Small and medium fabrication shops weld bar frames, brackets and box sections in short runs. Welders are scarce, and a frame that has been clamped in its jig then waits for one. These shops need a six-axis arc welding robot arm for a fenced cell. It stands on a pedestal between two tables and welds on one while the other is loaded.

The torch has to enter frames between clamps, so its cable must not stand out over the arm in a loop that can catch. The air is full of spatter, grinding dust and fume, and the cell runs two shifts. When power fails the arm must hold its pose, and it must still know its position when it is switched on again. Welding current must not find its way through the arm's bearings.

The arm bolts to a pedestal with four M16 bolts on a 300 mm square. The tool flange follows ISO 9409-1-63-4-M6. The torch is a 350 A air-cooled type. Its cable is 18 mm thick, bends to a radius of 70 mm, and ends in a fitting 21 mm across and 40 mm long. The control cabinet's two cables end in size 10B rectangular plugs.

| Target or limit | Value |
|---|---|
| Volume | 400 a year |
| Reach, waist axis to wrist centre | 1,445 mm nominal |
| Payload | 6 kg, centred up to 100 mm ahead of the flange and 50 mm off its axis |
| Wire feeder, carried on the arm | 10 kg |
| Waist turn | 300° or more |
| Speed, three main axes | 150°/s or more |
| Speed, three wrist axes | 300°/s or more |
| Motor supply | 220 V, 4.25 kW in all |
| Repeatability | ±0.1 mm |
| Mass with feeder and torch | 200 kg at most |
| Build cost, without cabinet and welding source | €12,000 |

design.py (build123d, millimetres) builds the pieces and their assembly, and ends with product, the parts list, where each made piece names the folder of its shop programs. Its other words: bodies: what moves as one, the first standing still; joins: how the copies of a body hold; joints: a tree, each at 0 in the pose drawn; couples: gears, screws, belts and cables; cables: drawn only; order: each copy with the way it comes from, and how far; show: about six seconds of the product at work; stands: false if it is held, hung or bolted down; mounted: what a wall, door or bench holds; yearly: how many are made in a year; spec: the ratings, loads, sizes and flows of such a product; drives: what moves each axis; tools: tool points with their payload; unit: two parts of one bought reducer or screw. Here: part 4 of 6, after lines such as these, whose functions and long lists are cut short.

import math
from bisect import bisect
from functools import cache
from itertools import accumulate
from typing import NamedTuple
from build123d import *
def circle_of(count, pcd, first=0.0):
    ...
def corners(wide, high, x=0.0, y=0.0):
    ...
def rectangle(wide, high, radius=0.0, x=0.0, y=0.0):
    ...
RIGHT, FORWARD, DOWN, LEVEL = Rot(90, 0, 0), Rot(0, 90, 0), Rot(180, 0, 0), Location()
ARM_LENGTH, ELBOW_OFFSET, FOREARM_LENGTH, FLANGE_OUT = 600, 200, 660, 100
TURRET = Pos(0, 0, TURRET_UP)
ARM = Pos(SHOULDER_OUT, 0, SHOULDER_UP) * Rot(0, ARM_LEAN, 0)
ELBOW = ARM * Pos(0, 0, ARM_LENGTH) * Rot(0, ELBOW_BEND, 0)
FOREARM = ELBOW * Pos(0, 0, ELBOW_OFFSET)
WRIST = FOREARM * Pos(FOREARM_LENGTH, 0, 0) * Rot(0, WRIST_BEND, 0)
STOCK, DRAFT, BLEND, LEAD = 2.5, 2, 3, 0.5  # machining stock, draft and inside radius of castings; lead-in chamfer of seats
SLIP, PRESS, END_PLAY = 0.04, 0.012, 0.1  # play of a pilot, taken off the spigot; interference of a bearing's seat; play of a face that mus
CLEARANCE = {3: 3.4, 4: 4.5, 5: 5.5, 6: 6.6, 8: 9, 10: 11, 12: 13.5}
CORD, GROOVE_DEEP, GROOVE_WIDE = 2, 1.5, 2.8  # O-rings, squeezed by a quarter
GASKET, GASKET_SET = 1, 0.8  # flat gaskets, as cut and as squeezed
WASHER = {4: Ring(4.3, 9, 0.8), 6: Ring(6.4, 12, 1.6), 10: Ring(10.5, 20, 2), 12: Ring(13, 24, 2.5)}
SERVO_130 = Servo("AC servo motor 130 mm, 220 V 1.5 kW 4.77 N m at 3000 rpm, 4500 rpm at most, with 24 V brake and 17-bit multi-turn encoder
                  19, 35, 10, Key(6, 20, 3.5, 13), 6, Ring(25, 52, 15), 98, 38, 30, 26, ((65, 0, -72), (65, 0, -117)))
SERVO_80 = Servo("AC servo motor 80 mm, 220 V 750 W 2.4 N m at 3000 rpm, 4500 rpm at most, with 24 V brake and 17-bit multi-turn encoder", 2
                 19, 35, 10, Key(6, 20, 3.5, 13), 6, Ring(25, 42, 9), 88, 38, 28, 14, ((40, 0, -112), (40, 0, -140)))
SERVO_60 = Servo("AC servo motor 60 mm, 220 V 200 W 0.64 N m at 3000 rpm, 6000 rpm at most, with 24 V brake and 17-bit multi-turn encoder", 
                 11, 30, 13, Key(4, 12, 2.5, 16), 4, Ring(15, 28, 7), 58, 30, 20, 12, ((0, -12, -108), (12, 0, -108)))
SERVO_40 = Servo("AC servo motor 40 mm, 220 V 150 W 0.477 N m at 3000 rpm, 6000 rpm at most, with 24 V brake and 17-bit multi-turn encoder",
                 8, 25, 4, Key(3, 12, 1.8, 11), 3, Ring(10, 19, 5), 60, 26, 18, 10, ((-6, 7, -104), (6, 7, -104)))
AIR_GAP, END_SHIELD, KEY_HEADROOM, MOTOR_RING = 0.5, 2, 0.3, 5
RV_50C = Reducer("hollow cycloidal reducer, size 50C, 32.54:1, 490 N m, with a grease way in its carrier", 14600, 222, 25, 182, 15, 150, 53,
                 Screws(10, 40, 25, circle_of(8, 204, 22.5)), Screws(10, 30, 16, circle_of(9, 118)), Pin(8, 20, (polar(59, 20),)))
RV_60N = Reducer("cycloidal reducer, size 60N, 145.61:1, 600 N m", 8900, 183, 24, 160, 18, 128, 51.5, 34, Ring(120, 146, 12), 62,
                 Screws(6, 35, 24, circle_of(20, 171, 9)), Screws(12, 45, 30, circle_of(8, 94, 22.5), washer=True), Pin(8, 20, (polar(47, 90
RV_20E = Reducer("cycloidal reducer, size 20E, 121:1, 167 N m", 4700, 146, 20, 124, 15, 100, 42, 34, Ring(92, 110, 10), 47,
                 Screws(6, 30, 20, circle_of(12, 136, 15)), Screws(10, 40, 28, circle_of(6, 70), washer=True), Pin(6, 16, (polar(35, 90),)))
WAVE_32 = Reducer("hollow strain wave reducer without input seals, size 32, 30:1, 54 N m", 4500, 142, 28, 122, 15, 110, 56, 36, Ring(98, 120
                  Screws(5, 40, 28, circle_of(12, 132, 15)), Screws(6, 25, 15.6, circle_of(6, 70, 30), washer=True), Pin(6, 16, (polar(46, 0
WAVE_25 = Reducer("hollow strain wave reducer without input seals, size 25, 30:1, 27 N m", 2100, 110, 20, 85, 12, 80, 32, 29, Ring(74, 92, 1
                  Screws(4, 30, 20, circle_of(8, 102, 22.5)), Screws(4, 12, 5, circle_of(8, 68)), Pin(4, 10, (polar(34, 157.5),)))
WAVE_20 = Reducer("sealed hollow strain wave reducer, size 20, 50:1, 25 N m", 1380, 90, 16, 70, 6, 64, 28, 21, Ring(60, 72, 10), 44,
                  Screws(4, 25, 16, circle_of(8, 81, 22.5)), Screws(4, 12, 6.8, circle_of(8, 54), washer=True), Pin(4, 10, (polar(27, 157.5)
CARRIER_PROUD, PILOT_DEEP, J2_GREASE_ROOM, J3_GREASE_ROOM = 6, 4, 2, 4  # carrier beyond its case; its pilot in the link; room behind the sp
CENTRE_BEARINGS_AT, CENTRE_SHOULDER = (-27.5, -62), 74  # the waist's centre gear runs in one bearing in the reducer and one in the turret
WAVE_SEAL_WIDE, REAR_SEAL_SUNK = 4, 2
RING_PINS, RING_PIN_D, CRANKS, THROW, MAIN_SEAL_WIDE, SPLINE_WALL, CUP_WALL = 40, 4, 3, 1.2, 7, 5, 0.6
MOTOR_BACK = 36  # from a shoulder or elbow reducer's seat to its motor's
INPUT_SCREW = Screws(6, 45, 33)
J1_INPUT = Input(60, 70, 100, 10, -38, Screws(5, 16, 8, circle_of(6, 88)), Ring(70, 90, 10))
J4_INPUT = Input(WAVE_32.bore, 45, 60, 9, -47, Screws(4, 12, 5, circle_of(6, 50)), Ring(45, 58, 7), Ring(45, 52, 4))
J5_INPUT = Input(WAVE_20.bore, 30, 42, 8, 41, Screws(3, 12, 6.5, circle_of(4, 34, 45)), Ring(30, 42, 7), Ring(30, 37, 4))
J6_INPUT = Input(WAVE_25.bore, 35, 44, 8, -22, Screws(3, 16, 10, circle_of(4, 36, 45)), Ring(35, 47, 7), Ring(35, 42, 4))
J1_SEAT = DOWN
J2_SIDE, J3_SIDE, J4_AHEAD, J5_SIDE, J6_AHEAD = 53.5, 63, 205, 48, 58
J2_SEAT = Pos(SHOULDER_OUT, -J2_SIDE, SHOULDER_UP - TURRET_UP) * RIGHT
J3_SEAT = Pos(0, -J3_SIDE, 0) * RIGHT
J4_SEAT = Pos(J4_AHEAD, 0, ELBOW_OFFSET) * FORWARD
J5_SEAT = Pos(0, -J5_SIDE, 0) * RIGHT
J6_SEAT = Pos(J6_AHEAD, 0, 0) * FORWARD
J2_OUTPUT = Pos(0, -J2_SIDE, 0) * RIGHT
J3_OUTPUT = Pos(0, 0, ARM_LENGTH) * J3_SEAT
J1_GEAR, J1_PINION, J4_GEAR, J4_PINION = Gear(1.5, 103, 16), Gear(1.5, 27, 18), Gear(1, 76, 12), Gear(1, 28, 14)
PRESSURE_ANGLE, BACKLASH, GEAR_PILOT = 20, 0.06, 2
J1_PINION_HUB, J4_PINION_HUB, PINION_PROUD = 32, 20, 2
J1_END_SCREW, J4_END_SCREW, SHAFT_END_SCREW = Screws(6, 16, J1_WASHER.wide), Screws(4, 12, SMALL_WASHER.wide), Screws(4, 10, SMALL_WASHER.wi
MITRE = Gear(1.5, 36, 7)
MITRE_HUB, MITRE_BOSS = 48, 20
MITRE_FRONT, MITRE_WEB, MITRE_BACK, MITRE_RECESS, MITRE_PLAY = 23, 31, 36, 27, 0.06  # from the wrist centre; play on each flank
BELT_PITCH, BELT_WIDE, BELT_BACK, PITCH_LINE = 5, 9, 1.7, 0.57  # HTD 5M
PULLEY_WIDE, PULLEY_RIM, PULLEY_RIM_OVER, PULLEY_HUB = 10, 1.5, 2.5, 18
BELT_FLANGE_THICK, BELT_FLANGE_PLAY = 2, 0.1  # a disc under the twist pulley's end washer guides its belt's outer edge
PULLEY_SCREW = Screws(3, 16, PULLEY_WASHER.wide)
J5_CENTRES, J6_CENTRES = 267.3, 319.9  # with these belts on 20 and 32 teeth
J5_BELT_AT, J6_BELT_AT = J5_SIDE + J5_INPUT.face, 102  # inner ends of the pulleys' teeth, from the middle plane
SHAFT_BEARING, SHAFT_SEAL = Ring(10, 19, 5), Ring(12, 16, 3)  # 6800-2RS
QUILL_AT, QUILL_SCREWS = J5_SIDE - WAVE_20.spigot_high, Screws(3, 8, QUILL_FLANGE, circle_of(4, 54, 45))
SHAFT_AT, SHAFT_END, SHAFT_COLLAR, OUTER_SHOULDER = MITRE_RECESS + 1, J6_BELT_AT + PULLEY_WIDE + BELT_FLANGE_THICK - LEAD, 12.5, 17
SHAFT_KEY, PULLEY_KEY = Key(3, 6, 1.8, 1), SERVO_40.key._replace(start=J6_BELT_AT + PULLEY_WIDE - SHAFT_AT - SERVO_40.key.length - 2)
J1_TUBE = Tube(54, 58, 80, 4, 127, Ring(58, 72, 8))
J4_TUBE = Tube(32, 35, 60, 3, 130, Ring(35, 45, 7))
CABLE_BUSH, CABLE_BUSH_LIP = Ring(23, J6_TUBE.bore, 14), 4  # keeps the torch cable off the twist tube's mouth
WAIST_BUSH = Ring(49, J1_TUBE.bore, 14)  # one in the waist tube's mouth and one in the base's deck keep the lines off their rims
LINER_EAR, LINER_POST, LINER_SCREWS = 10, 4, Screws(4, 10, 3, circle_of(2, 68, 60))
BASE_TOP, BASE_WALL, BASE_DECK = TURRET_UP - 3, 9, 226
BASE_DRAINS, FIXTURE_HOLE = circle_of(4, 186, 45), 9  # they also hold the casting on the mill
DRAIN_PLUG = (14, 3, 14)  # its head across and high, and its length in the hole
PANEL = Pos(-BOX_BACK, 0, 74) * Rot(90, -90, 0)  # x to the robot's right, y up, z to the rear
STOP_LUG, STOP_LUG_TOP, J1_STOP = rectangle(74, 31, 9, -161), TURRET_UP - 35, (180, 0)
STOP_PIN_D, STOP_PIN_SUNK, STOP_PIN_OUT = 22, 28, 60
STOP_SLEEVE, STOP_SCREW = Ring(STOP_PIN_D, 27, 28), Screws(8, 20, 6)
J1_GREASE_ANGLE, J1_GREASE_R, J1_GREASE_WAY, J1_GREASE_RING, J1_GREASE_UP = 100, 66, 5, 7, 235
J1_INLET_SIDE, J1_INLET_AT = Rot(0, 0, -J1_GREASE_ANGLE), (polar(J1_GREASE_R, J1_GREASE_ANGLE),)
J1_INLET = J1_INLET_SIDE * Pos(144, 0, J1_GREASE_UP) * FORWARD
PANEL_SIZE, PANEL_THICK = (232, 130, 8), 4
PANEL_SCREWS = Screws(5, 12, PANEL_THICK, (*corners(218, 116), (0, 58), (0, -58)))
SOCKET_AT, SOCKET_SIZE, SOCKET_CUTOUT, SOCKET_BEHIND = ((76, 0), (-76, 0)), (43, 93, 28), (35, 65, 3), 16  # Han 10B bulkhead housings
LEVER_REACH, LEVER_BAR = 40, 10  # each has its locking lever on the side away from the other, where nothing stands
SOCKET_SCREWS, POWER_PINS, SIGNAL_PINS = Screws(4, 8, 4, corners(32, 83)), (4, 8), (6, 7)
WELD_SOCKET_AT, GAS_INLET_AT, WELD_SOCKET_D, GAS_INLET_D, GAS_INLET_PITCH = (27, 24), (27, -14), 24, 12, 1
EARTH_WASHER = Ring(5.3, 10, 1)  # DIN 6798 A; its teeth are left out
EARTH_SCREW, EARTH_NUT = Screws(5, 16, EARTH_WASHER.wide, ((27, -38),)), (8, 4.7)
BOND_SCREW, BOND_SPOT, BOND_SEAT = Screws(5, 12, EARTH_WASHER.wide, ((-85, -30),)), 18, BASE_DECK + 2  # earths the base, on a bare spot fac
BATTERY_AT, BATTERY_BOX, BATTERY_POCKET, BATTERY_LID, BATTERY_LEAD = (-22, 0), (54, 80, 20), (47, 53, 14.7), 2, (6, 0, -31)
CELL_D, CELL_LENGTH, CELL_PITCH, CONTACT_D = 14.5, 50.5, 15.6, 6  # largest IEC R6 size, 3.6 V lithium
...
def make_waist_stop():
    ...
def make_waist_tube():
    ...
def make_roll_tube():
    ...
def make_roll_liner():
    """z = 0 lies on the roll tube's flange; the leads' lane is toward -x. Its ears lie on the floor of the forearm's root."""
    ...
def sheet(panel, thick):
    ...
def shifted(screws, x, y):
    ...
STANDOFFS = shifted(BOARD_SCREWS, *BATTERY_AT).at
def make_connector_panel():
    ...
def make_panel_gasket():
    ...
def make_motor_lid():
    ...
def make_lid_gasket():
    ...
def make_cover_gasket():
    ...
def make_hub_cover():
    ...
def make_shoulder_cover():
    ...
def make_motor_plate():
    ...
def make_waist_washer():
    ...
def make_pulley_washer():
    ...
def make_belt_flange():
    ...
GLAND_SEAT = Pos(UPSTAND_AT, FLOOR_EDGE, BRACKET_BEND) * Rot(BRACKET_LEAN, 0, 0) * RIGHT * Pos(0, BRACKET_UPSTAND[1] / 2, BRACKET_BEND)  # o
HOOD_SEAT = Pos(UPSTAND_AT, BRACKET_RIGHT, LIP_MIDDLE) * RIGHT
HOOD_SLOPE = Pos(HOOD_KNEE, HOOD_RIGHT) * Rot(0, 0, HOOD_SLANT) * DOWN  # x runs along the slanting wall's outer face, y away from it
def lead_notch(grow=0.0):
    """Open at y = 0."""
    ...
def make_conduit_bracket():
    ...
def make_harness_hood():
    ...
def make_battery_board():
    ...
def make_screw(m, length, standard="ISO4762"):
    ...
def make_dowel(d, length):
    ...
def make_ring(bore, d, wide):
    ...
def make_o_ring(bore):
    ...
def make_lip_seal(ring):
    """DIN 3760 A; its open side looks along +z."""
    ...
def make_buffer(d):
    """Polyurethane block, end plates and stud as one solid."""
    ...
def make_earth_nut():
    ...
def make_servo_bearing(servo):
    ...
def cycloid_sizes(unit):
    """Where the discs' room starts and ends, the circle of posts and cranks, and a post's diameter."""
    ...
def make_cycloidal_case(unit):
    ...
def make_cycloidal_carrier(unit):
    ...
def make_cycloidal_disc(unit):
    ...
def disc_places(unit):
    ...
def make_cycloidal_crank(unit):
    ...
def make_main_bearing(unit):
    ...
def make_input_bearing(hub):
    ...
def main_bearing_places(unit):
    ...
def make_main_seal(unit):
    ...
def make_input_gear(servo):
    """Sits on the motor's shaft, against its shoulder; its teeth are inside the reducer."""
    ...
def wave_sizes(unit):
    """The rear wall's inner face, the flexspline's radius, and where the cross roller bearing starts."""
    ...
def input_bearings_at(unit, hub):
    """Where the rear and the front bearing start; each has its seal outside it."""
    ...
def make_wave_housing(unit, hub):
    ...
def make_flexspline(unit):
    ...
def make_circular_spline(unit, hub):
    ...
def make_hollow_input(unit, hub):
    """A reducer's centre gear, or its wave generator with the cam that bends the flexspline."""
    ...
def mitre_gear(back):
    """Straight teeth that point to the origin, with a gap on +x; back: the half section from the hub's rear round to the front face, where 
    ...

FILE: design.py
def make_driven_mitre():
    hub, pilot, bore, heads = MITRE_HUB / 2, J6_INPUT.flange / 2, J6_INPUT.bore / 2, MITRE_BACK - J6_INPUT.screws.grip
    with BuildPart() as gear:
        add(mitre_gear(((hub, MITRE_BACK + GEAR_PILOT), (pilot, MITRE_BACK + GEAR_PILOT), (pilot, MITRE_BACK), (bore, MITRE_BACK), (bore, MITRE_FRONT))))
        machine([sunk("", J6_INPUT.screws, LEVEL, heads, -1, heads - MITRE_FRONT), cleared("", J6_INPUT.screws, LEVEL, heads, -1)])
    return gear.part


def make_belt(centres):
    """Its back, lying on the tips of both pulleys; its teeth are left out."""
    inner, outer = (contour(((0, 0, LARGE_TIP + grow), (-centres, 0, SMALL_TIP + grow))) for grow in (0, BELT_BACK))
    return sheet(Panel(outer, (inner,)), BELT_WIDE)


# ================================================================ bought: fittings of the harness
@cache
def make_gland():
    """Its collar latches in the hose's corrugation, and lets it swivel."""
    bore, mouth, neck = GLAND_BORE / 2, (HOSE_D + LEAD) / 2, LOCK_NUT + 4
    with BuildPart() as gland:
        pad(hexagon(GLAND_D - 4), 0, LOCK_NUT + 1)
        sleeve(0, GLAND_THREAD, -GLAND_THREAD_LONG, 0)
        sleeve(0, GLAND_D - 6, 0, neck)
        sleeve(0, GLAND_BORE, -GLAND_THREAD_LONG, neck, mode=Mode.SUBTRACT)
        turn(((bore, neck), (GLAND_D / 2, neck), (GLAND_D / 2, GLAND_HIGH, 3), (mouth, GLAND_HIGH), (mouth, GLAND_HIGH / 2), (bore, GLAND_HIGH / 2)))
    return gland.part


@cache
def make_flange_gland():
    """The same for the conduit. Its spigot lines the hole in the wall."""
    bore, spigot, r, mouth, high = CONDUIT_BORE / 2, (FLANGE_GLAND_HOLE - LEAD) / 2, FLANGE_GLAND_D / 2, (CONDUIT_D + LEAD) / 2, FLANGE_GLAND_HIGH
    with BuildPart() as gland:
        pad((outline(rectangle(*FLANGE_GLAND)) - disc(CONDUIT_BORE)).cut(*holes_for(FLANGE_GLAND_SCREWS)), 0, FLANGE_GLAND_SCREWS.grip)
        turn(((bore, -FLANGE_GLAND_SPIGOT, 1), (spigot, -FLANGE_GLAND_SPIGOT, LEAD), (spigot, 0), (r - 2, 0), (r - 2, high / 3), (r, high / 3), (r, high, 3), (mouth, high), (mouth, high / 2), (bore, high / 2)))
    return gland.part


def make_line_clamp():
    """Both halves and their slit rubber insert as one solid."""
    with BuildPart() as clamp:
        pad(hull(((0, 0, CLAMP_D / 2), *((*at, CLAMP_EAR / 2) for at in CLAMP_SCREWS.at))).cut(*holes_for(CLAMP_SCREWS)), 0, CLAMP_SCREWS.grip)
        boss(CLAMP_BOSS, 0, CLAMP_HIGH, edge=2, taper=0)
        sleeve(0, CLAMP_RECESS[0], 0, CLAMP_RECESS[1], mode=Mode.SUBTRACT)
        extrude([disc(d, *at) for d, at in WAIST_LANES.items()], CLAMP_HIGH, mode=Mode.SUBTRACT)
    return clamp.part


@cache
def make_notch_grommet():
    """z = 0 lies on the wall's outer face, and y = 0 on its upper edge."""
    with BuildPart() as grommet:
        pad(lead_notch(), -BRACKET_THICK, 0)
        for start in (0, -BRACKET_THICK - LEAD_NOTCH_LIP):
            pad(lead_notch(LEAD_NOTCH_LIP), start, start + LEAD_NOTCH_LIP)
        for d, deep in zip(MOTOR_LEAD_D, LEAD_NOTCH_LANES):
            sleeve(0, d, -BRACKET_THICK - LEAD_NOTCH_LIP, LEAD_NOTCH_LIP, Pos(0, -deep), Mode.SUBTRACT)
    return grommet.part


@cache
def make_lock_nut(thread):
    return sheet(Panel(hexagon(round(1.15 * thread + 3)), (disc(thread),)), LOCK_NUT)


CLIP_CENTRE = Pos(0, CLIP_REACH, CONDUIT_D / 2 + CLIP_THICK)


@cache
def make_clip():
    with BuildPart() as clip:
        pad(outline(rectangle(CLIP_WIDE, CLIP_REACH + CLIP_WIDE / 2, 0, 0, (CLIP_REACH - CLIP_WIDE / 2) / 2)) - disc(CLEARANCE[CLIP_SCREW.m]), 0, 2 * CLIP_THICK)
        sleeve(0, CONDUIT_D + 2 * CLIP_THICK, -CLIP_WIDE / 2, CLIP_WIDE / 2, CLIP_CENTRE * FORWARD)
        sleeve(0, CONDUIT_D, -CLIP_WIDE / 2, CLIP_WIDE / 2, CLIP_CENTRE * FORWARD, Mode.SUBTRACT)
    return clip.part


def make_grommet():
    """Its sleeve parts the torch cable from the coil of the wrist's leads."""
    bore, hole, lip = GROMMET_BORE / 2, CAP_HOLE / 2, CAP_HOLE / 2 + GROMMET_LIP
    return turned(((bore, -GROMMET_LIP, 2), (lip, -GROMMET_LIP, 1), (lip, 0), (hole, 0), (hole, CAP_WALL), (lip, CAP_WALL), (hole, CAP_WALL + GROMMET_LIP), (bore + GROMMET_LIP, CAP_WALL + GROMMET_LIP),
                   (bore + GROMMET_LIP, GROMMET_SLEEVE, 1), (bore, GROMMET_SLEEVE, 1)))


@cache
def make_port_plug():
    """z = 0 lies on the port's rim."""
    def oval(grow):
        return slot(ARM_PORT[0] + 2 * grow, ARM_PORT[1] + 2 * grow)

    wall, deep = PORT_PLUG_WALL, PORT_PLUG_DEEP
    with BuildPart() as plug:
        pad(oval(wall), 0, wall)
        pad(oval(0), -deep, 0)
        pad(oval(wall / 2), -deep, -deep - wall, taper=20)
        pad(oval(-wall), -deep - wall, 0, mode=Mode.SUBTRACT)
        fillet(top_edges(plug), wall / 2)
    return plug.part


@cache
def make_cable_bush(ring, tube):
    """z = 0 lies on the tube's end."""
    bore, r, lip = ring.bore / 2, ring.d / 2, tube.d / 2
    return turned(((bore, -CABLE_BUSH_LIP, 2), (lip, -CABLE_BUSH_LIP, 0.4), (lip, 0), (r, 0), (r, ring.wide, 0.4), (bore, ring.wide, 0.4)))


@cache
def make_drain_plug():
    """z = 0 lies on the underside of the base's deck."""
    r, (d, high, long) = FIXTURE_HOLE / 2, DRAIN_PLUG
    return turned(chamfered(((0, -high), (d / 2, -high, LEAD), (d / 2, 0), (r, 0), (r, long, 1), (0, long))))


def make_lead_plug(leads):
    """leads: the diameter and the place of each."""
    r = (LEAD_HOLE + LEAD_PLUG_TIGHT) / 2
    with BuildPart() as plug:
        turn(chamfered(((0, -2), (r + 2, -2), (r + 2, 0), (r, 0), (r, LEAD_PLUG_LONG, 1.5), (0, LEAD_PLUG_LONG))))
        machine([Cut("", "drill", LEVEL, LEAD_PLUG_LONG, 1, d, LEAD_PLUG_LONG + 2, (at,)) for d, at in leads])
    return plug.part


PLUG_SEAT = Pos(-JUNCTION_SIZE[0] / 2, 0, HARNESS_PLUG_UP) * FORWARD * DOWN  # in a junction block's frame, with z to the rear


def plug_key(play):
    """The plug's nose, with one corner cut off as its key."""
    high, wide = HARNESS_PLUG[0] / 2 - 3 - play, HARNESS_PLUG[1] / 2 - 3 - play
    return outline(chamfered(((high, wide, 6), (-high, wide, 1), (-high, -wide, 1), (high, -wide, 1))))


@cache
def make_junction_block():
    with BuildPart() as block:
        pad(outline(rectangle(*JUNCTION_FOOT)).cut(*holes_for(JUNCTION_SCREWS)), 0, JUNCTION_SCREWS.grip)
        pad(outline(rectangle(*JUNCTION_SIZE[:2], 3)), 0, JUNCTION_SIZE[2])
        pad(plug_key(0), 0, -HARNESS_PLUG_IN - 1, PLUG_SEAT, mode=Mode.SUBTRACT)
    return block.part


@cache
def make_harness_plug():
    """Its contacts and its latches are left out."""
    with BuildPart() as plug:
        pad(outline(rectangle(*HARNESS_PLUG)), 0, HARNESS_PLUG_LONG, taper=4 * DRAFT)
        pad(plug_key(END_PLAY), 0, -HARNESS_PLUG_IN)
    return plug.part


def make_plug_block():
    return sheet(Panel(outline(rectangle(*BLOCK_SIZE[:2], 5)), holes_for(BLOCK_SCREWS)), BLOCK_SIZE[2])


def make_socket(columns, rows):
    """Han 10B bulkhead housing with its insert. Its locking lever lies open, toward +x, and is drawn in one with it."""
    (wide, long, high), (cut_wide, cut_long, corner) = SOCKET_SIZE, SOCKET_CUTOUT
    pivot, cheek = Pos(0, 0, 0.7 * high) * RIGHT, cut_long / 2 + 4
    with BuildPart() as socket:
        pad(outline(rectangle(wide, long, corner)).cut(*holes_for(SOCKET_SCREWS)), 0, SOCKET_SCREWS.grip)
        pad(outline(rectangle(wide, cut_long + 8, corner)), 0, high)
        pad(outline(rectangle(cut_wide - 1, cut_long - 1, corner)), -SOCKET_BEHIND, 0)
        pad(outline(rectangle(cut_wide, cut_long, corner)), high / 2, high, mode=Mode.SUBTRACT)
        extrude([Pos(0, 0, high / 2) * disc(2, cut_wide * (i / (columns + 1) - 0.5), cut_long * (j / (rows + 1) - 0.5)) for i in range(1, columns + 1) for j in range(1, rows + 1)], high / 3)
        for side in (1, -1):
            sleeve(0, 6, side * (cut_long / 2 + 3), side * (cut_long / 2 + 9), pivot)
            pad(hull(((0, 0, 0.7 * LEVER_BAR), (LEVER_REACH, 0, 0.6 * LEVER_BAR))), side * cheek, side * (cheek + 1), pivot)
        sleeve(0, LEVER_BAR, -cheek, cheek, pivot * Pos(LEVER_REACH, 0))
    return socket.part


def make_bulkhead(d):
    """A socket or inlet that a lock nut holds in the panel."""
    return turned(chamfered(((0, -SOCKET_BEHIND), (d / 2, -SOCKET_BEHIND), (d / 2, 0), (0.7 * d, 0), (0.7 * d, 4), (0.55 * d, 4), (0.55 * d, SOCKET_BEHIND, 1), (d / 4, SOCKET_BEHIND), (d / 4, 0), (0, 0))))


def make_battery_holder():
    """Its sprung contacts are drawn as studs, simplified. A spout lines the panel's hole for its lead."""
    (wide, long, high), (d, *at), floor = BATTERY_BOX, BATTERY_LEAD, BATTERY_BOX[2] - BATTERY_POCKET[2]
    with BuildPart() as holder:
        pad(outline(rectangle(wide, long, 5)), 0, high)
        pad(outline(rectangle(*BATTERY_POCKET[:2])), floor, high, mode=Mode.SUBTRACT)
        for side in (1, -1):
            pad(outline(rectangle(CELL_PITCH - CELL_D - 0.1, BATTERY_POCKET[1], 0, side * CELL_PITCH / 2)), 0, high - CELL_D / 3)
            for k in (-1, 0, 1):
                sleeve(0, CONTACT_D, side * CELL_LENGTH / 2, side * BATTERY_POCKET[1] / 2, Pos(k * CELL_PITCH, 0, floor + CELL_D / 2) * RIGHT)
        sleeve(d - 2.5, d - LEAD, -PANEL_THICK - 1, 0, Pos(*at))
        machine([sunk("", BATTERY_SCREWS, LEVEL, BATTERY_SCREWS.grip, 1, high), cleared("", BATTERY_SCREWS, LEVEL, BATTERY_SCREWS.grip, 1)])
        thread_holes(BATTERY_LID_SCREWS, high, 1)
    return holder.part


def make_battery_lid():
    return sheet(Panel(outline(rectangle(*BATTERY_BOX[:2], 5)), holes_for(BATTERY_LID_SCREWS)), BATTERY_LID)


@cache
def make_cell():
    can, pip = CELL_LENGTH - 1.2, 2.55
    return turned(chamfered(((0, 0), (CELL_D / 2, 0, 0.4), (CELL_D / 2, can, 0.4), (pip, can), (pip, CELL_LENGTH), (0, CELL_LENGTH))))


def make_wire_coupling():
    r = COUPLING_D / 2
    return turned(chamfered(((LINER / 2, 0), (0.7 * r, 0), (0.7 * r, COUPLING_LENGTH / 4), (r, COUPLING_LENGTH / 4, 1), (r, COUPLING_LENGTH - 10, 1), (r / 2, COUPLING_LENGTH - 10), (r / 2, COUPLING_LENGTH), (LINER / 2, COUPLING_LENGTH))))


# ================================================================ bought: shock sensor, torch and wire drive
def dowel_hole(pin, z, way, depth=None):
    return Cut("", "drill", LEVEL, z, way, pin.d, depth or pin.length / 2 + 0.5, pin.at)


def make_shock_sensor():
    pilot, way, nose = (DISC_BORE - SLIP) / 2, SENSOR_BORE / 2, SENSOR_LENGTH - SENSOR_NOSE
    with BuildPart() as sensor:
        turn(chamfered(((way, -3), (pilot, -3, LEAD), (pilot, 0), (SENSOR_D / 2, 0), (SENSOR_D / 2, SENSOR_BASE, LEAD), (SENSOR_BODY / 2, SENSOR_BASE), (SENSOR_BODY / 2, nose), (TORCH_FLANGE / 2, nose, LEAD),
                        (TORCH_FLANGE / 2, SENSOR_LENGTH, LEAD), (TORCH_SPIGOT / 2, SENSOR_LENGTH, LEAD), (TORCH_SPIGOT / 2, nose), (way, nose))))
        machine([sunk("", SENSOR_SCREWS, LEVEL, SENSOR_SCREWS.grip, 1, SENSOR_BASE - SENSOR_SCREWS.grip), cleared("", SENSOR_SCREWS, LEVEL, SENSOR_SCREWS.grip, 1),
                 dowel_hole(SENSOR_DOWEL, 0, -1), dowel_hole(TORCH_DOWEL, SENSOR_LENGTH, 1)])
        thread_holes(TORCH_SCREWS, SENSOR_LENGTH, 1)
    return sensor.part


def make_sensor_boot():
    folds, start, end, r = 3, SENSOR_BASE, SENSOR_LENGTH - SENSOR_NOSE, SENSOR_BODY / 2
    ribs = [(BOOT_D / 2 if k % 2 else r + 1.5, start + (end - start) * k / (2 * folds), 1.2 if k % (2 * folds) else 0) for k in range(2 * folds + 1)]
    return turned(((r, start), *ribs, (r, end)))


def make_torch_handle():
    r, spigot, bore = HANDLE_D / 2, (TORCH_SPIGOT - SLIP) / 2, HANDLE_BORE / 2
    with BuildPart() as handle:
        turn(((bore, -TORCH_SPIGOT_LONG), (spigot, -TORCH_SPIGOT_LONG, LEAD), (spigot, 0), (TORCH_FLANGE / 2, 0), (TORCH_FLANGE / 2, TORCH_SCREWS.grip), (r, TORCH_SCREWS.grip), (r, 0.22 * HANDLE_LENGTH, 1),
              (r - 1, 0.24 * HANDLE_LENGTH), (r - 1, NECK_START, 20), (NECK_D / 2 + 5, HANDLE_LENGTH, 2), (NECK_D / 2, HANDLE_LENGTH), (NECK_D / 2, NECK_START), (bore, NECK_START)))
        machine([cleared("", TORCH_SCREWS, LEVEL, 0, -1), dowel_hole(TORCH_DOWEL, 0, -1, TORCH_SCREWS.grip)])
    return handle.part


def neck_tube(bore, d, short=0):
    """One layer of the bent neck, which ends so far short of the nozzle's seat."""
    sleeve(bore, d, NECK_START, HANDLE_LENGTH + NECK_STRAIGHT)
    revolve(NECK_BEND * Pos(-NECK_RADIUS, 0) * (disc(d) - disc(bore)), Axis(NECK_BEND.position, (0, 1, 0)), NECK_ANGLE)
    sleeve(bore, d, -NECK_END, -short, NOZZLE)


def make_torch_neck():
    with BuildPart() as neck:
        neck_tube(NECK_BORE, NECK_D, INSULATOR_COLLAR)
    return neck.part


def make_neck_insulator():
    """Lines the handle and the neck."""
    with BuildPart() as insulator:
        sleeve(CABLE_END_D, HANDLE_BORE, -TORCH_SPIGOT_LONG, CORE_HEAD)
        sleeve(CORE_D, HANDLE_BORE, CORE_HEAD, NECK_START)
        neck_tube(CORE_D, NECK_BORE)
        sleeve(CORE_D, NECK_D, -INSULATOR_COLLAR, 0, NOZZLE)
    return insulator.part


def make_neck_core():
    with BuildPart() as core:
        sleeve(LINER, CABLE_END_D, CABLE_END_LONG, CORE_HEAD)
        sleeve(LINER, CORE_D, CORE_HEAD, NECK_START)
        neck_tube(LINER, CORE_D)
        thread_holes(CABLE_END_THREAD, CABLE_END_LONG, -1, spare=1)
        thread_holes(DIFFUSER_THREAD, 0, 1, NOZZLE, 1)
    return core.part


def make_cable_end():
    r, stud, end = CABLE_END_D / 2 - END_PLAY, CABLE_END_THREAD.m / 2, CABLE_END_LONG + CABLE_END_THREAD.length
    return turned(chamfered(((LINER / 2, 0), (r, 0, 1), (r, CABLE_END_LONG, 1), (stud, CABLE_END_LONG), (stud, end, 1), (LINER / 2, end))))


def make_gas_diffuser():
    stud, collar, socket = DIFFUSER_THREAD.m / 2, INSULATOR_THREAD.m / 2, DIFFUSER_LENGTH - TIP_THREAD.length - 1
    with BuildPart() as diffuser:
        turn(((LINER / 2, -DIFFUSER_THREAD.length), (stud, -DIFFUSER_THREAD.length), (stud, 0), (collar, 0), (collar, INSULATOR_THREAD.length),
              (TIP_D / 2 + 1, DIFFUSER_LENGTH), (TIP_THREAD.m / 2, DIFFUSER_LENGTH), (TIP_THREAD.m / 2, socket), (LINER / 2, socket)))
        for across in (RIGHT, FORWARD):
            sleeve(0, GAS_HOLE, -collar, collar, Pos(0, 0, socket - 2 * GAS_HOLE) * across, Mode.SUBTRACT)
    return diffuser.part


def make_contact_tip():
    """With the wire that stands out of it."""
    stud, start, end = TIP_THREAD.m / 2, DIFFUSER_LENGTH - TIP_THREAD.length, DIFFUSER_LENGTH + TIP_LENGTH
    return turned(((0, start), (stud, start), (stud, DIFFUSER_LENGTH), (TIP_D / 2, DIFFUSER_LENGTH), (TIP_D / 2, end - 8), (TIP_D / 4, end), (WIRE_D / 2, end),
                   (WIRE_D / 2, NOZZLE_LENGTH + STICK_OUT), (0, NOZZLE_LENGTH + STICK_OUT)))


def make_nozzle_insulator():
    r, bore, thread = NOZZLE_D / 2, INSULATOR_THREAD.m / 2, NOZZLE_THREAD.m / 2
    return turned(((bore, 0), (r, 0, 1), (r, INSULATOR_COLLAR), (thread, INSULATOR_COLLAR), (thread, INSULATOR_THREAD.length), (bore, INSULATOR_THREAD.length)))


def make_gas_nozzle():
    r, bore, start, end = NOZZLE_D / 2, NOZZLE_THREAD.m / 2, INSULATOR_COLLAR, INSULATOR_THREAD.length
    return turned(((bore, start), (r, start), (r, 0.7 * NOZZLE_LENGTH, 30), (r - 3, NOZZLE_LENGTH), (r - 4.5, NOZZLE_LENGTH), (r - 2, 0.7 * NOZZLE_LENGTH), (r - 2, end - 3), (bore, end - 3)))


DRIVE_SIDE = Rot(-90, 0, 0) * Rot(0, 0, 180)  # in the feeder's frame: x to the rear, y up, z to the left
ROLLS = corners(ROLL_PITCH, ROLL_D + WIRE_D, 0, WIRE_HIGH)
POSTS = shifted(SHELL_SCREWS, 0, SHELL_UP)
POST_END = SHELL_DEEP - SHELL_TOP
VALVE = DRIVE_SIDE * Pos(0, VALVE_HIGH, DRIVE_SIDES[1])
OUTLET, INLET, TERMINAL_AT = (Pos(0, 0, high) * Rot(0, 0, angle) * FORWARD for high, angle in ((WIRE_HIGH, 0), (WIRE_HIGH, 180), (LEADS_HIGH, 180)))
TERMINAL_END, BOOT_END = DRIVE_PLATE[0] / 2 + TERMINAL[0], SHELL_SIZE[0] / 2 + BOOT_WALL


def make_wire_drive():
    """The plate with its foot, the posts for the cover, the wire's inlet and outlet, and the terminal of the welding line."""
    foot, guide = INSULATOR_THICK + DRIVE_FOOT_HIGH, OUTLET
    with BuildPart() as drive:
        pad(outline(rectangle(*DRIVE_FOOT)), INSULATOR_THICK, foot)
        pad(outline(rectangle(DRIVE_FOOT[0], WIRE_HIGH / 2, 0, 0, foot + WIRE_HIGH / 4)), *DRIVE_SIDES, DRIVE_SIDE)
        pad(outline(rectangle(*DRIVE_PLATE)), *DRIVE_SIDES, DRIVE_SIDE)
        for at in POSTS.at:
            sleeve(0, POST_D, -POST_END, POST_END, DRIVE_SIDE * Pos(*at))
        for at in ROLLS:
            sleeve(0, ROLL_PIN, -ROLL_WIDE / 2, DRIVE_SIDES[0], DRIVE_SIDE * Pos(*at))
        for side, d in ((1, OUTLET_D), (-1, INLET_D)):
            pad(outline(rectangle(GUIDE_BLOCK, GUIDE_BLOCK, 3)), side * GUIDE_FROM, side * GUIDE_TO, guide)
            sleeve(0, d, side * GUIDE_TO, side * GUIDE_END, guide)
        sleeve(0, LINER, -2 * GUIDE_TO, 2 * GUIDE_TO, guide, Mode.SUBTRACT)
        pad(outline(rectangle(*TERMINAL[1:], 2)), DRIVE_PLATE[0] / 2 - 4, TERMINAL_END, TERMINAL_AT)
        machine([cleared("", FEED_MOTOR_SCREWS, DRIVE_SIDE, DRIVE_SIDES[1], 1)])
        thread_holes(VALVE_THREAD, 0, 1, VALVE, 1)
        thread_holes(DRIVE_SCREWS, INSULATOR_THICK, -1)
        for side in (1, -1):
            thread_holes(POSTS, side * POST_END, side, DRIVE_SIDE)
    return drive.part


def make_guide_boot(d, cable_d):
    square = WIRE_NOTCH - 2 * BOOT_PLAY
    with BuildPart() as boot:
        pad(outline(rectangle(square, square, 1)), GUIDE_TO, BOOT_END)
        turn(((0, BOOT_END), (d / 2 + BOOT_WALL, BOOT_END), (d / 2 + BOOT_WALL, GUIDE_END + BOOT_WALL, 2), (cable_d / 2 + BOOT_WALL, GUIDE_END + BOOT_OVER), (0, GUIDE_END + BOOT_OVER)))
        sleeve(0, d, GUIDE_TO, GUIDE_END, mode=Mode.SUBTRACT)
        sleeve(0, cable_d, GUIDE_END, GUIDE_END + BOOT_OVER, mode=Mode.SUBTRACT)
    return boot.part


def make_terminal_boot():
    square, start = LEADS_NOTCH - 2 * BOOT_PLAY, TERMINAL_END - 2 * BOOT_OVER
    with BuildPart() as boot:
        pad(outline(rectangle(square, square, 1)), start, BOOT_END)
        pad(outline(rectangle(*TERMINAL[1:], 2)), start, TERMINAL_END, mode=Mode.SUBTRACT)
        for d, at in HOSE_LANES.items():
            sleeve(0, d, TERMINAL_END, BOOT_END, Pos(*at), Mode.SUBTRACT)
    return boot.part


def make_feed_motor():
    """Worm gear motor, upright behind the plate."""
    axis = Pos(0, DRIVE_SIDES[1] + FEED_MOTOR_D / 2)
    with BuildPart() as motor:
        pad(outline(rectangle(ROLL_PITCH + 10, ROLL_PITCH, 12, 0, WIRE_HIGH - ROLL_D / 2)), DRIVE_SIDES[1], DRIVE_SIDES[1] + FEED_MOTOR_D, DRIVE_SIDE)
        turn(((0, WIRE_HIGH), (FEED_MOTOR_D / 2 - 1, WIRE_HIGH), (FEED_MOTOR_D / 2 - 1, WIRE_HIGH + 3 * FEED_MOTOR_D, 4), (0, WIRE_HIGH + 3 * FEED_MOTOR_D)), axis)
        thread_holes(FEED_MOTOR_SCREWS, DRIVE_SIDES[1], -1, DRIVE_SIDE)
    return motor.part


def make_gas_valve():
    stud = VALVE_THREAD.m / 2
    return turned(((0, -VALVE_THREAD.length), (stud, -VALVE_THREAD.length), (stud, 0), (VALVE_D / 2, 0), (VALVE_D / 2, VALVE_D / 3), (VALVE_D / 2 - 2, VALVE_D / 3), (VALVE_D / 2 - 2, VALVE_D, 2), (0, VALVE_D)))


# ================================================================ where the drives stand
SERVO = {"waist": SERVO_130, "shoulder": SERVO_130, "elbow": SERVO_80, "roll": SERVO_60, "bend": SERVO_40, "twist": SERVO_40}
UNIT = {"waist": RV_50C, "shoulder": RV_60N, "elbow": RV_20E, "roll": WAVE_32, "bend": WAVE_20, "twist": WAVE_25}
HUB = {"roll": J4_INPUT, "bend": J5_INPUT, "twist": J6_INPUT}  # the strain wave units' inputs
CASE = {"waist": TURRET * J1_SEAT, "shoulder": TURRET * J2_SEAT, "elbow": ELBOW * J3_SEAT, "roll": ELBOW * J4_SEAT, "bend": WRIST * J5_SEAT, "twist": WRIST * J6_SEAT}
OUTPUT = {**CASE, "shoulder": ARM * J2_OUTPUT, "elbow": ARM * J3_OUTPUT, "bend": FOREARM * J5_OUTPUT}
INPUT = {**OUTPUT, "waist": CASE["waist"] * Rot(0, 0, -J1_MOTOR_ANGLE), "roll": CASE["roll"] * Rot(0, 0, 180 / J4_GEAR.teeth)}
SHAFT = {"waist": TURRET * J1_MOTOR, "shoulder": CASE["shoulder"] * Pos(0, 0, -MOTOR_BACK), "elbow": ELBOW * J3_MOTOR, "roll": ELBOW * J4_MOTOR, "bend": FOREARM * J5_MOTOR, "twist": FOREARM * J6_MOTOR}
MOTOR = {**SHAFT, "waist": SHAFT["waist"] * Rot(0, 0, -90), "shoulder": SHAFT["shoulder"] * Rot(0, 0, 90)}
TIP, BEND_AXIS = FOREARM * PRONG, WRIST * RIGHT
CROSS = BEND_AXIS * Rot(0, 0, 180 / MITRE.teeth)
PULLEYS = (SHAFT["bend"] * Pos(0, 0, J5_BELT_AT - PRONG_FLOOR), SHAFT["twist"] * Pos(0, 0, J6_BELT_AT + PULLEY_WIDE - PRONG_FLOOR) * DOWN)
PULLEY_ENDS = {joint: SHAFT[joint] * Pos(0, 0, SERVO_40.shoulder + HUB_END - HUB_START) for joint in ("bend", "twist")}
CROSS_END = CROSS * Pos(0, 0, J6_BELT_AT + PULLEY_WIDE + BELT_FLANGE_THICK)
FLANGE = OUTPUT["twist"] * Pos(0, 0, WAVE_25.out)

# ---------------------------------------------------------------- and the covers and fittings
PLATE = PANEL * Pos(0, 0, GASKET_SET)
PLATE_FACE = PLATE * Pos(0, 0, PANEL_THICK)
BATTERY = PLATE_FACE * Pos(*BATTERY_AT)
BOARD = BATTERY * Pos(0, 0, -STANDOFF_LENGTH) * DOWN
BRACKET = TURRET * Pos(0, 0, TURRET_DECK)  # also the clamp's place
JUNCTIONS = [BRACKET * Pos(*at, BRACKET_THICK) for at in JUNCTION_AT]  # for power and for the encoders
NOTCHES = (BRACKET * Pos(LEAD_NOTCH_AT[0], BRACKET_LEFT, BRACKET_HIGH) * Rot(0, 0, 180) * RIGHT, BRACKET * Pos(BRACKET_FRONT, LEAD_NOTCH_AT[1], BRACKET_HIGH) * Rot(0, 0, 90) * RIGHT)
WAIST_BUSHES = (OUTPUT["waist"] * Pos(0, 0, RV_50C.out + J1_TUBE.flange_high - J1_TUBE.length), Pos(0, 0, BASE_DECK))
# The conduit's lower and upper end, and the hose's
FLANGE_GLANDS = (BRACKET * GLAND_SEAT, ELBOW * CONDUIT_SEAT)

GLANDS = (ELBOW * HOSE_SEAT, ELBOW * SHELF * Pos(SHELF_GLAND, 0, 0) * DOWN)
ELBOW_PLUG = ELBOW * J3_LEADS_SEAT * DOWN
PORT_PLUGS = [ARM * arm_port(along) * Pos(0, 0, rim) * Rot(0, slope, 0) for along, (rim, slope) in zip(ARM_PORTS, PORT_RIMS)]
LEAD_PLUG = TIP * Pos(MOTOR_BOX_AT, -MOTOR_ROOM[1] / 2, LEAD_HOLE_SIDE) * RIGHT
BONDS = (Pos(*BOND_SCREW.at[0], BOND_SEAT) * DOWN, ARM * ALONG_ARM * Pos(*ARM_BOND.at[0], CLIP_FACE))
CLIP = ARM * ALONG_ARM * Pos(*CLIP_AT, CLIP_FACE) * Rot(0, 0, -CLIP_SLANT)
CAP = ELBOW * Pos(ELBOW_BACK, 0, ELBOW_OFFSET)
COVER = TIP * Pos(0, 0, GASKET_SET)
FEED = ELBOW * FEEDER
FEED_COVERS = [FEED * Rot(0, 0, angle) * Pos(0, 0, SHELL_UP) * RIGHT for angle in (0, 180)]
NOZZLE_SEAT = WRIST * TORCH * NOZZLE
COUPLING = Pos(*COUPLING_AT, COUPLING_D / 2) * FORWARD
NIPPLES = (J1_INLET, *(OUTPUT[joint] * Pos(0, 0, UNIT[joint].out + UNIT[joint].output_screws.grip + 3) for joint in ("shoulder", "elbow")), ELBOW * RIGHT * Pos(*J4_GREASE, GREASE_SIDE))
VENTS = (TURRET * Pos(*J1_VENT, TURRET_DECK), TURRET * VENT, ELBOW * J3_GREASE, ELBOW * RIGHT * Pos(*J4_GREASE, -GREASE_SIDE) * DOWN, *(WRIST * port for port in WRIST_PORTS))
BUFFERS = [ARM * place for place in J3_BUFFERS]
WAIST_STOP = TURRET * Pos(*J1_STOP)


def facing(way):
    return LEVEL if way > 0 else DOWN


def end_of(joint):
    """The outer face of a motor's pinion."""
    return SHAFT[joint] * Pos(0, 0, SERVO[joint].shaft_out + PINION_PROUD)


def key_place(frame, key, shaft):
    return frame * Pos(shaft / 2 - key.sunk, 0, key.start + key.length / 2) * FORWARD


PULLEY_KEYS = (*(key_place(SHAFT[joint], SERVO_40.key, SERVO_40.shaft) for joint in ("bend", "twist")), key_place(CROSS * Pos(0, 0, SHAFT_AT), PULLEY_KEY, SHAFT_BEARING.bore))


def dowel(pin, frame, z=0):
    return frame * Pos(*pin.at[0], z - pin.length / 2) * make_dowel(pin.d, pin.length)


def motors(servo, piece, places=(LEVEL,), frames=MOTOR):
    return [frames[joint] * place * piece for joint in SERVO if SERVO[joint] is servo for place in places]


def servo_bearings(servo):
    return motors(servo, make_servo_bearing(servo), (Pos(0, 0, -END_SHIELD - servo.bearing.wide), Pos(0, 0, END_SHIELD - servo.body)))


def motor_rings(servo):
    return motors(servo, make_o_ring(servo.pilot + MOTOR_RING - CORD), (Pos(0, 0, CORD / 2 - GROOVE_DEEP),))


def spigot_ring(joint):
    return CASE[joint] * Pos(0, 0, -UNIT[joint].spigot_high / 2) * make_o_ring(UNIT[joint].spigot - 2 * GROOVE_DEEP)


def face_ring(joint):
    return OUTPUT[joint] * Pos(0, 0, UNIT[joint].out - GROOVE_DEEP + CORD / 2) * make_o_ring(UNIT[joint].ring - CORD)


def main_bearings(joint):
    return [CASE[joint] * place * make_main_bearing(UNIT[joint]) for place in main_bearing_places(UNIT[joint])]


def main_seal(joint):
    return CASE[joint] * Pos(0, 0, UNIT[joint].flange_high if joint in HUB else UNIT[joint].out - CARRIER_PROUD) * DOWN * make_main_seal(UNIT[joint])


def discs(joint):
    return [OUTPUT[joint] * place * make_cycloidal_disc(UNIT[joint]) for place in disc_places(UNIT[joint])]


def cranks(joint):
    return [OUTPUT[joint] * Pos(*at) * make_cycloidal_crank(UNIT[joint]) for at in circle_of(CRANKS, cycloid_sizes(UNIT[joint])[2])]


def cross_roller(joint):
    return CASE[joint] * Pos(0, 0, wave_sizes(UNIT[joint])[2]) * make_main_bearing(UNIT[joint])


def input_bearings(joint):
    return [frame[joint] * Pos(0, 0, z) * make_input_bearing(HUB[joint]) for frame, z in zip((CASE, OUTPUT), input_bearings_at(UNIT[joint], HUB[joint]))]


def input_seals(joint):
    return [place * make_lip_seal(HUB[joint].seal) for place in (CASE[joint] * Pos(0, 0, REAR_SEAL_SUNK - UNIT[joint].spigot_high), OUTPUT[joint] * Pos(0, 0, UNIT[joint].out) * DOWN)]


def output_dowel(joint):
    return dowel(UNIT[joint].dowel, OUTPUT[joint], UNIT[joint].out)


# ---------------------------------------------------------------- screws: the body they move with, their pattern, the joint face, and the side their heads are on
# Every stop, and every steel screw but the earth screws, is set in medium thread locker, which no join names
FASTENINGS = {
    "waist carrier": ("base", RV_50C.output_screws, OUTPUT["waist"], RV_50C.out, 1),
    "panel": ("base", PANEL_SCREWS, PLATE, 0, 1),
    "power socket": ("base", shifted(SOCKET_SCREWS, *SOCKET_AT[0]), PLATE_FACE, 0, 1),
    "signal socket": ("base", shifted(SOCKET_SCREWS, *SOCKET_AT[1]), PLATE_FACE, 0, 1),
    "earth": ("base", EARTH_SCREW, PLATE_FACE, 0, 1),
    "bond": ("base", BOND_SCREW, LEVEL, BOND_SEAT, -1),
    "battery": ("base", BATTERY_SCREWS, BATTERY, 0, 1),
    "battery lid": ("base", BATTERY_LID_SCREWS, BATTERY, BATTERY_BOX[2], 1),
    "board": ("base", BOARD_SCREWS, BOARD, 0, 1),
    "waist case": ("turret", RV_50C.flange_screws, CASE["waist"], 0, 1),
    "waist motor": ("turret", SERVO_130.screws, MOTOR["waist"], 0, -1),
    "waist gear": ("waist input", J1_INPUT.screws, INPUT["waist"], J1_INPUT.face, -1),
    "waist pinion": ("waist rotor", J1_END_SCREW, end_of("waist"), 0, 1),
    "waist stop": ("turret", STOP_SCREW, WAIST_STOP, STOP_PIN_SUNK, 1),
    "bracket": ("turret", BRACKET_SCREWS, BRACKET, 0, 1),
    "clamp": ("turret", CLAMP_SCREWS, BRACKET, 0, 1),
    "hood": ("turret", HOOD_SCREWS, BRACKET * HOOD_SEAT, 0, 1),
    "hood's foot": ("turret", HOOD_FOOT_SCREW, BRACKET * HOOD_SLOPE, -BRACKET_THICK, -1),
    **{f"junction {n}": ("turret", JUNCTION_SCREWS, place, 0, 1) for n, place in enumerate(JUNCTIONS, 1)},
    "lower gland": ("turret", FLANGE_GLAND_SCREWS, FLANGE_GLANDS[0], 0, 1),
    "shoulder case": ("turret", RV_60N.flange_screws, CASE["shoulder"], 0, 1),
    "shoulder motor": ("turret", SERVO_130.screws, MOTOR["shoulder"], 0, -1),
    "shoulder input": ("shoulder rotor", INPUT_SCREW, SHAFT["shoulder"], SERVO_130.shaft_out, 1),
    "shoulder carrier": ("lower arm", RV_60N.output_screws, OUTPUT["shoulder"], RV_60N.out, 1),
    "elbow carrier": ("lower arm", RV_20E.output_screws, OUTPUT["elbow"], RV_20E.out, 1),
    "hub cover": ("lower arm", HUB_COVER_SCREWS, OUTPUT["elbow"], HUB_COVER_AT - J3_SIDE, 1),
    "shoulder cover": ("lower arm", SHOULDER_COVER_SCREWS, OUTPUT["shoulder"], HUB_COVER_AT - J2_SIDE, 1),
    "arm bond": ("lower arm", ARM_BOND, ARM * ALONG_ARM, CLIP_FACE, 1),
    "clip": ("lower arm", CLIP_SCREW, CLIP, 0, 1),
    "upper gland": ("elbow housing", FLANGE_GLAND_SCREWS, FLANGE_GLANDS[1], 0, 1),
    "elbow case": ("elbow housing", RV_20E.flange_screws, CASE["elbow"], 0, 1),
    "elbow motor": ("elbow housing", SERVO_80.screws, MOTOR["elbow"], 0, -1),
    "elbow input": ("elbow rotor", INPUT_SCREW, SHAFT["elbow"], SERVO_80.shaft_out, 1),
    "roll case": ("elbow housing", WAVE_32.flange_screws, CASE["roll"], 0, 1),
    "roll motor": ("elbow housing", SERVO_60.screws, MOTOR["roll"], 0, -1),
    "roll gear": ("roll input", J4_INPUT.screws, INPUT["roll"], J4_INPUT.face, -1),
    "roll pinion": ("roll rotor", J4_END_SCREW, end_of("roll"), 0, 1),
    "plug block": ("elbow housing", BLOCK_SCREWS, ELBOW * ELBOW_BLOCK, 0, 1),
    "cap": ("elbow housing", CAP_SCREWS, CAP * FORWARD, 0, -1),
    "shelf": ("elbow housing", SHELF_SCREWS, ELBOW * SHELF_FACE, 0, -1),
    "insulator": ("elbow housing", INSULATOR_SCREWS, FEED, 0, 1),
    "wire drive": ("elbow housing", DRIVE_SCREWS, FEED, INSULATOR_THICK, -1),
    "feed motor": ("elbow housing", FEED_MOTOR_SCREWS, FEED * DRIVE_SIDE, DRIVE_SIDES[1], -1),
    "right cover": ("elbow housing", SHELL_SCREWS, FEED_COVERS[0], POST_END, 1),
    "left cover": ("elbow housing", SHELL_SCREWS, FEED_COVERS[1], POST_END, 1),
    "roll output": ("forearm", WAVE_32.output_screws, OUTPUT["roll"], WAVE_32.out, 1),
    "liner": ("forearm", LINER_SCREWS, FOREARM * FORWARD, ROOT_FLOOR, 1),
    "bend output": ("forearm", WAVE_20.output_screws, OUTPUT["bend"], WAVE_20.out, 1),
    "bend motor": ("forearm", SERVO_40.screws, MOTOR["bend"], 0, -1),
    "twist motor": ("forearm", SERVO_40.screws, MOTOR["twist"], 0, -1),
    "bend plate": ("forearm", PLATE_SCREWS, MOTOR["bend"], 0, 1),
    "twist plate": ("forearm", PLATE_SCREWS, MOTOR["twist"], 0, 1),
    "belt cover": ("forearm", COVER_SCREWS, COVER, PRONG_JOINT, 1),
    "motor lid": ("forearm", MOTOR_LID_SCREWS, TIP, -MOTOR_BOX_LEFT - GASKET_SET, -1),
    "large pulley": ("bend input", J5_INPUT.screws, INPUT["bend"], J5_INPUT.face, 1),
    **{f"{joint} motor's pulley": (f"{joint} rotor", PULLEY_SCREW, place, 0, 1) for joint, place in PULLEY_ENDS.items()},
    "twist pulley": ("cross shaft", SHAFT_END_SCREW, CROSS_END, 0, 1),
    "quill": ("wrist", QUILL_SCREWS, BEND_AXIS, QUILL_AT, -1),
    "bend case": ("wrist", WAVE_20.flange_screws, CASE["bend"], 0, 1),
    "twist case": ("wrist", WAVE_25.flange_screws, CASE["twist"], 0, 1),
    "driving mitre": ("cross shaft", SHAFT_END_SCREW, CROSS, MITRE_RECESS, -1),
    "driven mitre": ("twist input", J6_INPUT.screws, INPUT["twist"], J6_INPUT.face, -1),
    "flange": ("flange", WAVE_25.output_screws, FLANGE, 0, 1),
    "tool": ("flange", TOOL_SCREWS, FLANGE, FLANGE_HIGH, 1),
    "sensor": ("flange", SENSOR_SCREWS, WRIST * SENSOR, 0, 1),
    "torch": ("flange", TORCH_SCREWS, WRIST * TORCH, 0, 1),
}
SCREWS = [(role, (pattern.m, pattern.length, pattern.standard), frame * Pos(x, y, z + way * pattern.grip) * facing(way))
          for role, (_, pattern, frame, z, way) in FASTENINGS.items() for x, y in pattern.at]
WASHERS = [(role, m, place * Pos(0, 0, -WASHER[m].wide)) for role, (m, _, _), place in SCREWS if FASTENINGS[role][1].washer]


def washers(m):
    return [place * make_ring(*WASHER[m]) for _, size, place in WASHERS if size == m]


def screws(m, length, standard="ISO4762"):
    return [place * make_screw(*size) for _, size, place in SCREWS if size == (m, length, standard)]


if __name__ == "__main__":
    assembly = Compound(children=[
        # base and connector panel
        make_base(),  # Base-1
        *[Pos(*at, BASE_DECK) * make_drain_plug() for at in BASE_DRAINS],  # Drain plug
        PANEL * make_panel_gasket(),  # Panel gasket-1
        PLATE * make_connector_panel(),  # Connector panel-1
        PLATE_FACE * Pos(*SOCKET_AT[0]) * make_socket(*POWER_PINS),  # Power socket-1
        PLATE_FACE * Pos(*SOCKET_AT[1]) * Rot(0, 0, 180) * make_socket(*SIGNAL_PINS),  # Signal socket-1
        PLATE_FACE * Pos(*WELD_SOCKET_AT) * make_bulkhead(WELD_SOCKET_D),  # Welding socket-1
        PLATE * Pos(*WELD_SOCKET_AT) * DOWN * make_lock_nut(WELD_SOCKET_D),  # Lock nut M24-1
        PLATE_FACE * Pos(*GAS_INLET_AT) * make_bulkhead(GAS_INLET_D),  # Gas inlet-1
        PLATE * Pos(*GAS_INLET_AT) * DOWN * make_lock_nut(GAS_INLET_D),  # Lock nut M12-1
        *[place * make_ring(*EARTH_WASHER) for place in (PLATE_FACE * Pos(*EARTH_SCREW.at[0]), *BONDS)],  # Earth washer
        PLATE * Pos(*EARTH_SCREW.at[0]) * DOWN * make_earth_nut(),  # Earth nut-1
        *[PLATE_FACE * Pos(*at) * DOWN * make_ring(BOARD_SCREWS.m, STANDOFF_D, STANDOFF_LENGTH) for at in STANDOFFS],  # Standoff
        BOARD * make_battery_board(),  # Battery board-1
        BATTERY * make_battery_holder(),  # Battery holder-1
        *[BATTERY * Pos(k * CELL_PITCH, CELL_LENGTH / 2, BATTERY_BOX[2] - BATTERY_POCKET[2] + CELL_D / 2) * RIGHT * make_cell() for k in (-1, 0, 1)],  # Cell
        BATTERY * Pos(0, 0, BATTERY_BOX[2]) * make_battery_lid(),  # Battery lid-1
        COUPLING * make_wire_coupling(),  # Wire coupling-1
        # waist
        TURRET * make_turret(),  # Turret-1
        CASE["waist"] * make_cycloidal_case(RV_50C),  # Waist case-1
        OUTPUT["waist"] * make_cycloidal_carrier(RV_50C),  # Waist carrier-1
        *main_bearings("waist"),  # Waist main bearing
        main_seal("waist"),  # Waist main seal-1
        *discs("waist"),  # Waist disc
        *cranks("waist"),  # Waist crank
        INPUT["waist"] * make_hollow_input(RV_50C, J1_INPUT),  # Waist centre gear-1
        *[CASE["waist"] * Pos(0, 0, z) * make_input_bearing(J1_INPUT) for z in CENTRE_BEARINGS_AT],  # Waist centre bearing
        spigot_ring("waist"),  # Waist spigot O-ring-1
        face_ring("waist"),  # Waist face O-ring-1
        OUTPUT["waist"] * Pos(*J1_INLET_AT[0], RV_50C.out + GROOVE_DEEP - CORD / 2) * make_o_ring(J1_GREASE_RING),  # Grease way O-ring-1
        INPUT["waist"] * Pos(0, 0, J1_INPUT.face + GEAR_PILOT - J1_GEAR.wide) * make_waist_gear(),  # Waist gear-1
        end_of("waist") * DOWN * make_waist_pinion(),  # Waist pinion-1
        end_of("waist") * make_waist_washer(),  # Waist washer-1
        OUTPUT["waist"] * Pos(0, 0, RV_50C.out) * make_waist_tube(),  # Waist tube-1
        TURRET * Pos(0, 0, TURRET_DECK) * DOWN * make_lip_seal(J1_TUBE.seal),  # Waist tube seal-1
        WAIST_STOP * make_waist_stop(),  # Waist stop-1
        WAIST_STOP * Pos(0, 0, 1 - STOP_PIN_OUT) * make_ring(*STOP_SLEEVE),  # Stop sleeve-1
        BRACKET * make_conduit_bracket(),  # Conduit bracket-1
        *[place * make_cable_bush(WAIST_BUSH, J1_TUBE) for place in WAIST_BUSHES],  # Waist bush
        BRACKET * make_line_clamp(),  # Line clamp-1
        BRACKET * Pos(0, 0, BRACKET_HIGH) * make_harness_hood(),  # Harness hood-1
        *[place * make_junction_block() for place in JUNCTIONS],  # Junction block
        *[place * PLUG_SEAT * make_harness_plug() for place in JUNCTIONS],  # Harness plug
        *[place * make_notch_grommet() for place in NOTCHES],  # Notch grommet
        # shoulder
        CASE["shoulder"] * make_cycloidal_case(RV_60N),  # Shoulder case-1
        OUTPUT["shoulder"] * make_cycloidal_carrier(RV_60N),  # Shoulder carrier-1
        *main_bearings("shoulder"),  # Shoulder main bearing
        main_seal("shoulder"),  # Shoulder main seal-1
        *discs("shoulder"),  # Shoulder disc
        *cranks("shoulder"),  # Shoulder crank
        SHAFT["shoulder"] * make_input_gear(SERVO_130),  # Shoulder input gear-1
        spigot_ring("shoulder"),  # Shoulder spigot O-ring-1
        face_ring("shoulder"),  # Shoulder face O-ring-1
        ARM * make_lower_arm(),  # Lower arm-1
        *[TURRET * place * make_buffer(J2_BUFFER_D) for place in J2_BUFFERS],  # Shoulder buffer
        *[place * make_port_plug() for place in PORT_PLUGS],  # Port plug
        CLIP * make_clip(),  # Conduit clip-1
        OUTPUT["shoulder"] * Pos(0, 0, HUB_COVER_AT - J2_SIDE) * make_shoulder_cover(),  # Shoulder cover-1
        OUTPUT["elbow"] * Pos(0, 0, HUB_COVER_AT - J3_SIDE) * make_hub_cover(),  # Hub cover-1
        # elbow
        ELBOW * make_elbow_housing(),  # Elbow housing-1
        CASE["elbow"] * make_cycloidal_case(RV_20E),  # Elbow case-1
        OUTPUT["elbow"] * make_cycloidal_carrier(RV_20E),  # Elbow carrier-1
        *main_bearings("elbow"),  # Elbow main bearing
        main_seal("elbow"),  # Elbow main seal-1
        *discs("elbow"),  # Elbow disc
        *cranks("elbow"),  # Elbow crank
        SHAFT["elbow"] * make_input_gear(SERVO_80),  # Elbow input gear-1
        spigot_ring("elbow"),  # Elbow spigot O-ring-1
        face_ring("elbow"),  # Elbow face O-ring-1
        ELBOW * ELBOW_BLOCK * make_plug_block(),  # Plug block-1
        ELBOW_PLUG * make_lead_plug(J3_LEADS),  # Elbow lead plug-1
        CAP * make_elbow_cap(),  # Elbow cap-1
        CAP * FORWARD * Pos(0, 0, -CAP_LENGTH) * make_grommet(),  # Grommet-1
        # roll
        CASE["roll"] * make_wave_housing(WAVE_32, J4_INPUT),  # Roll unit housing-1
        CASE["roll"] * make_flexspline(WAVE_32),  # Roll unit flexspline-1
        cross_roller("roll"),  # Roll unit cross roller-1
        main_seal("roll"),  # Roll unit output seal-1
        OUTPUT["roll"] * make_circular_spline(WAVE_32, J4_INPUT),  # Roll unit circular spline-1
        *input_bearings("roll"),  # Roll unit input bearing
        INPUT["roll"] * make_hollow_input(WAVE_32, J4_INPUT),  # Roll wave generator-1
        spigot_ring("roll"),  # Roll spigot O-ring-1
        face_ring("roll"),  # Roll face O-ring-1
        INPUT["roll"] * Pos(0, 0, J4_INPUT.face + GEAR_PILOT - J4_GEAR.wide) * make_roll_gear(),  # Roll gear-1
        SHAFT["roll"] * Pos(0, 0, SERVO_60.shoulder) * make_roll_pinion(),  # Roll pinion-1
        OUTPUT["roll"] * Pos(0, 0, WAVE_32.out) * make_roll_tube(),  # Roll tube-1
        OUTPUT["roll"] * Pos(0, 0, WAVE_32.out + J4_TUBE.flange_high) * make_roll_liner(),  # Roll liner-1
        CASE["roll"] * Pos(0, 0, BULKHEAD_FRONT - J4_TUBE.seal.wide) * make_lip_seal(J4_TUBE.seal),  # Roll tube seal-1
        # forearm
        FOREARM * make_forearm(),  # Forearm-1
        LEAD_PLUG * make_lead_plug(WRIST_LEADS),  # Lead plug-1
        *[MOTOR[joint] * make_motor_plate() for joint in ("bend", "twist")],  # Motor plate
        *[place * make_small_pulley() for place in PULLEYS],  # Small pulley
        *[place * make_pulley_washer() for place in PULLEY_ENDS.values()],  # Pulley washer
        CROSS * Pos(0, 0, J6_BELT_AT) * make_twist_pulley(),  # Twist pulley-1
        CROSS_END * DOWN * make_belt_flange(),  # Belt flange-1
        INPUT["bend"] * Pos(0, 0, J5_INPUT.face) * make_large_pulley(),  # Large pulley-1
        TIP * Pos(0, 0, J5_BELT_AT + (PULLEY_WIDE - BELT_WIDE) / 2) * make_belt(J5_CENTRES),  # Bend belt-1
        TIP * Pos(0, 0, J6_BELT_AT + (PULLEY_WIDE - BELT_WIDE) / 2) * make_belt(J6_CENTRES),  # Twist belt-1
        TIP * Pos(0, 0, PRONG_JOINT) * make_cover_gasket(),  # Cover gasket-1
        COVER * make_belt_cover(),  # Belt cover-1
        TIP * Pos(MOTOR_BOX_AT, 0, -MOTOR_BOX_LEFT) * DOWN * make_lid_gasket(),  # Lid gasket-1
        TIP * Pos(MOTOR_BOX_AT, 0, -MOTOR_BOX_LEFT - GASKET_SET) * DOWN * make_motor_lid(),  # Motor lid-1
        # wrist
        WRIST * make_wrist_body(),  # Wrist body-1
        CASE["bend"] * make_wave_housing(WAVE_20, J5_INPUT),  # Bend unit housing-1
        CASE["bend"] * make_flexspline(WAVE_20),  # Bend unit flexspline-1
        cross_roller("bend"),  # Bend unit cross roller-1
        main_seal("bend"),  # Bend unit output seal-1
        OUTPUT["bend"] * make_circular_spline(WAVE_20, J5_INPUT),  # Bend unit circular spline-1
        *input_bearings("bend"),  # Bend unit input bearing
        *input_seals("bend"),  # Bend unit input seal
        INPUT["bend"] * make_hollow_input(WAVE_20, J5_INPUT),  # Bend wave generator-1
        spigot_ring("bend"),  # Bend spigot O-ring-1
        CASE["twist"] * make_wave_housing(WAVE_25, J6_INPUT),  # Twist unit housing-1
        CASE["twist"] * make_flexspline(WAVE_25),  # Twist unit flexspline-1
        cross_roller("twist"),  # Twist unit cross roller-1
        main_seal("twist"),  # Twist unit output seal-1
        OUTPUT["twist"] * make_circular_spline(WAVE_25, J6_INPUT),  # Twist unit circular spline-1
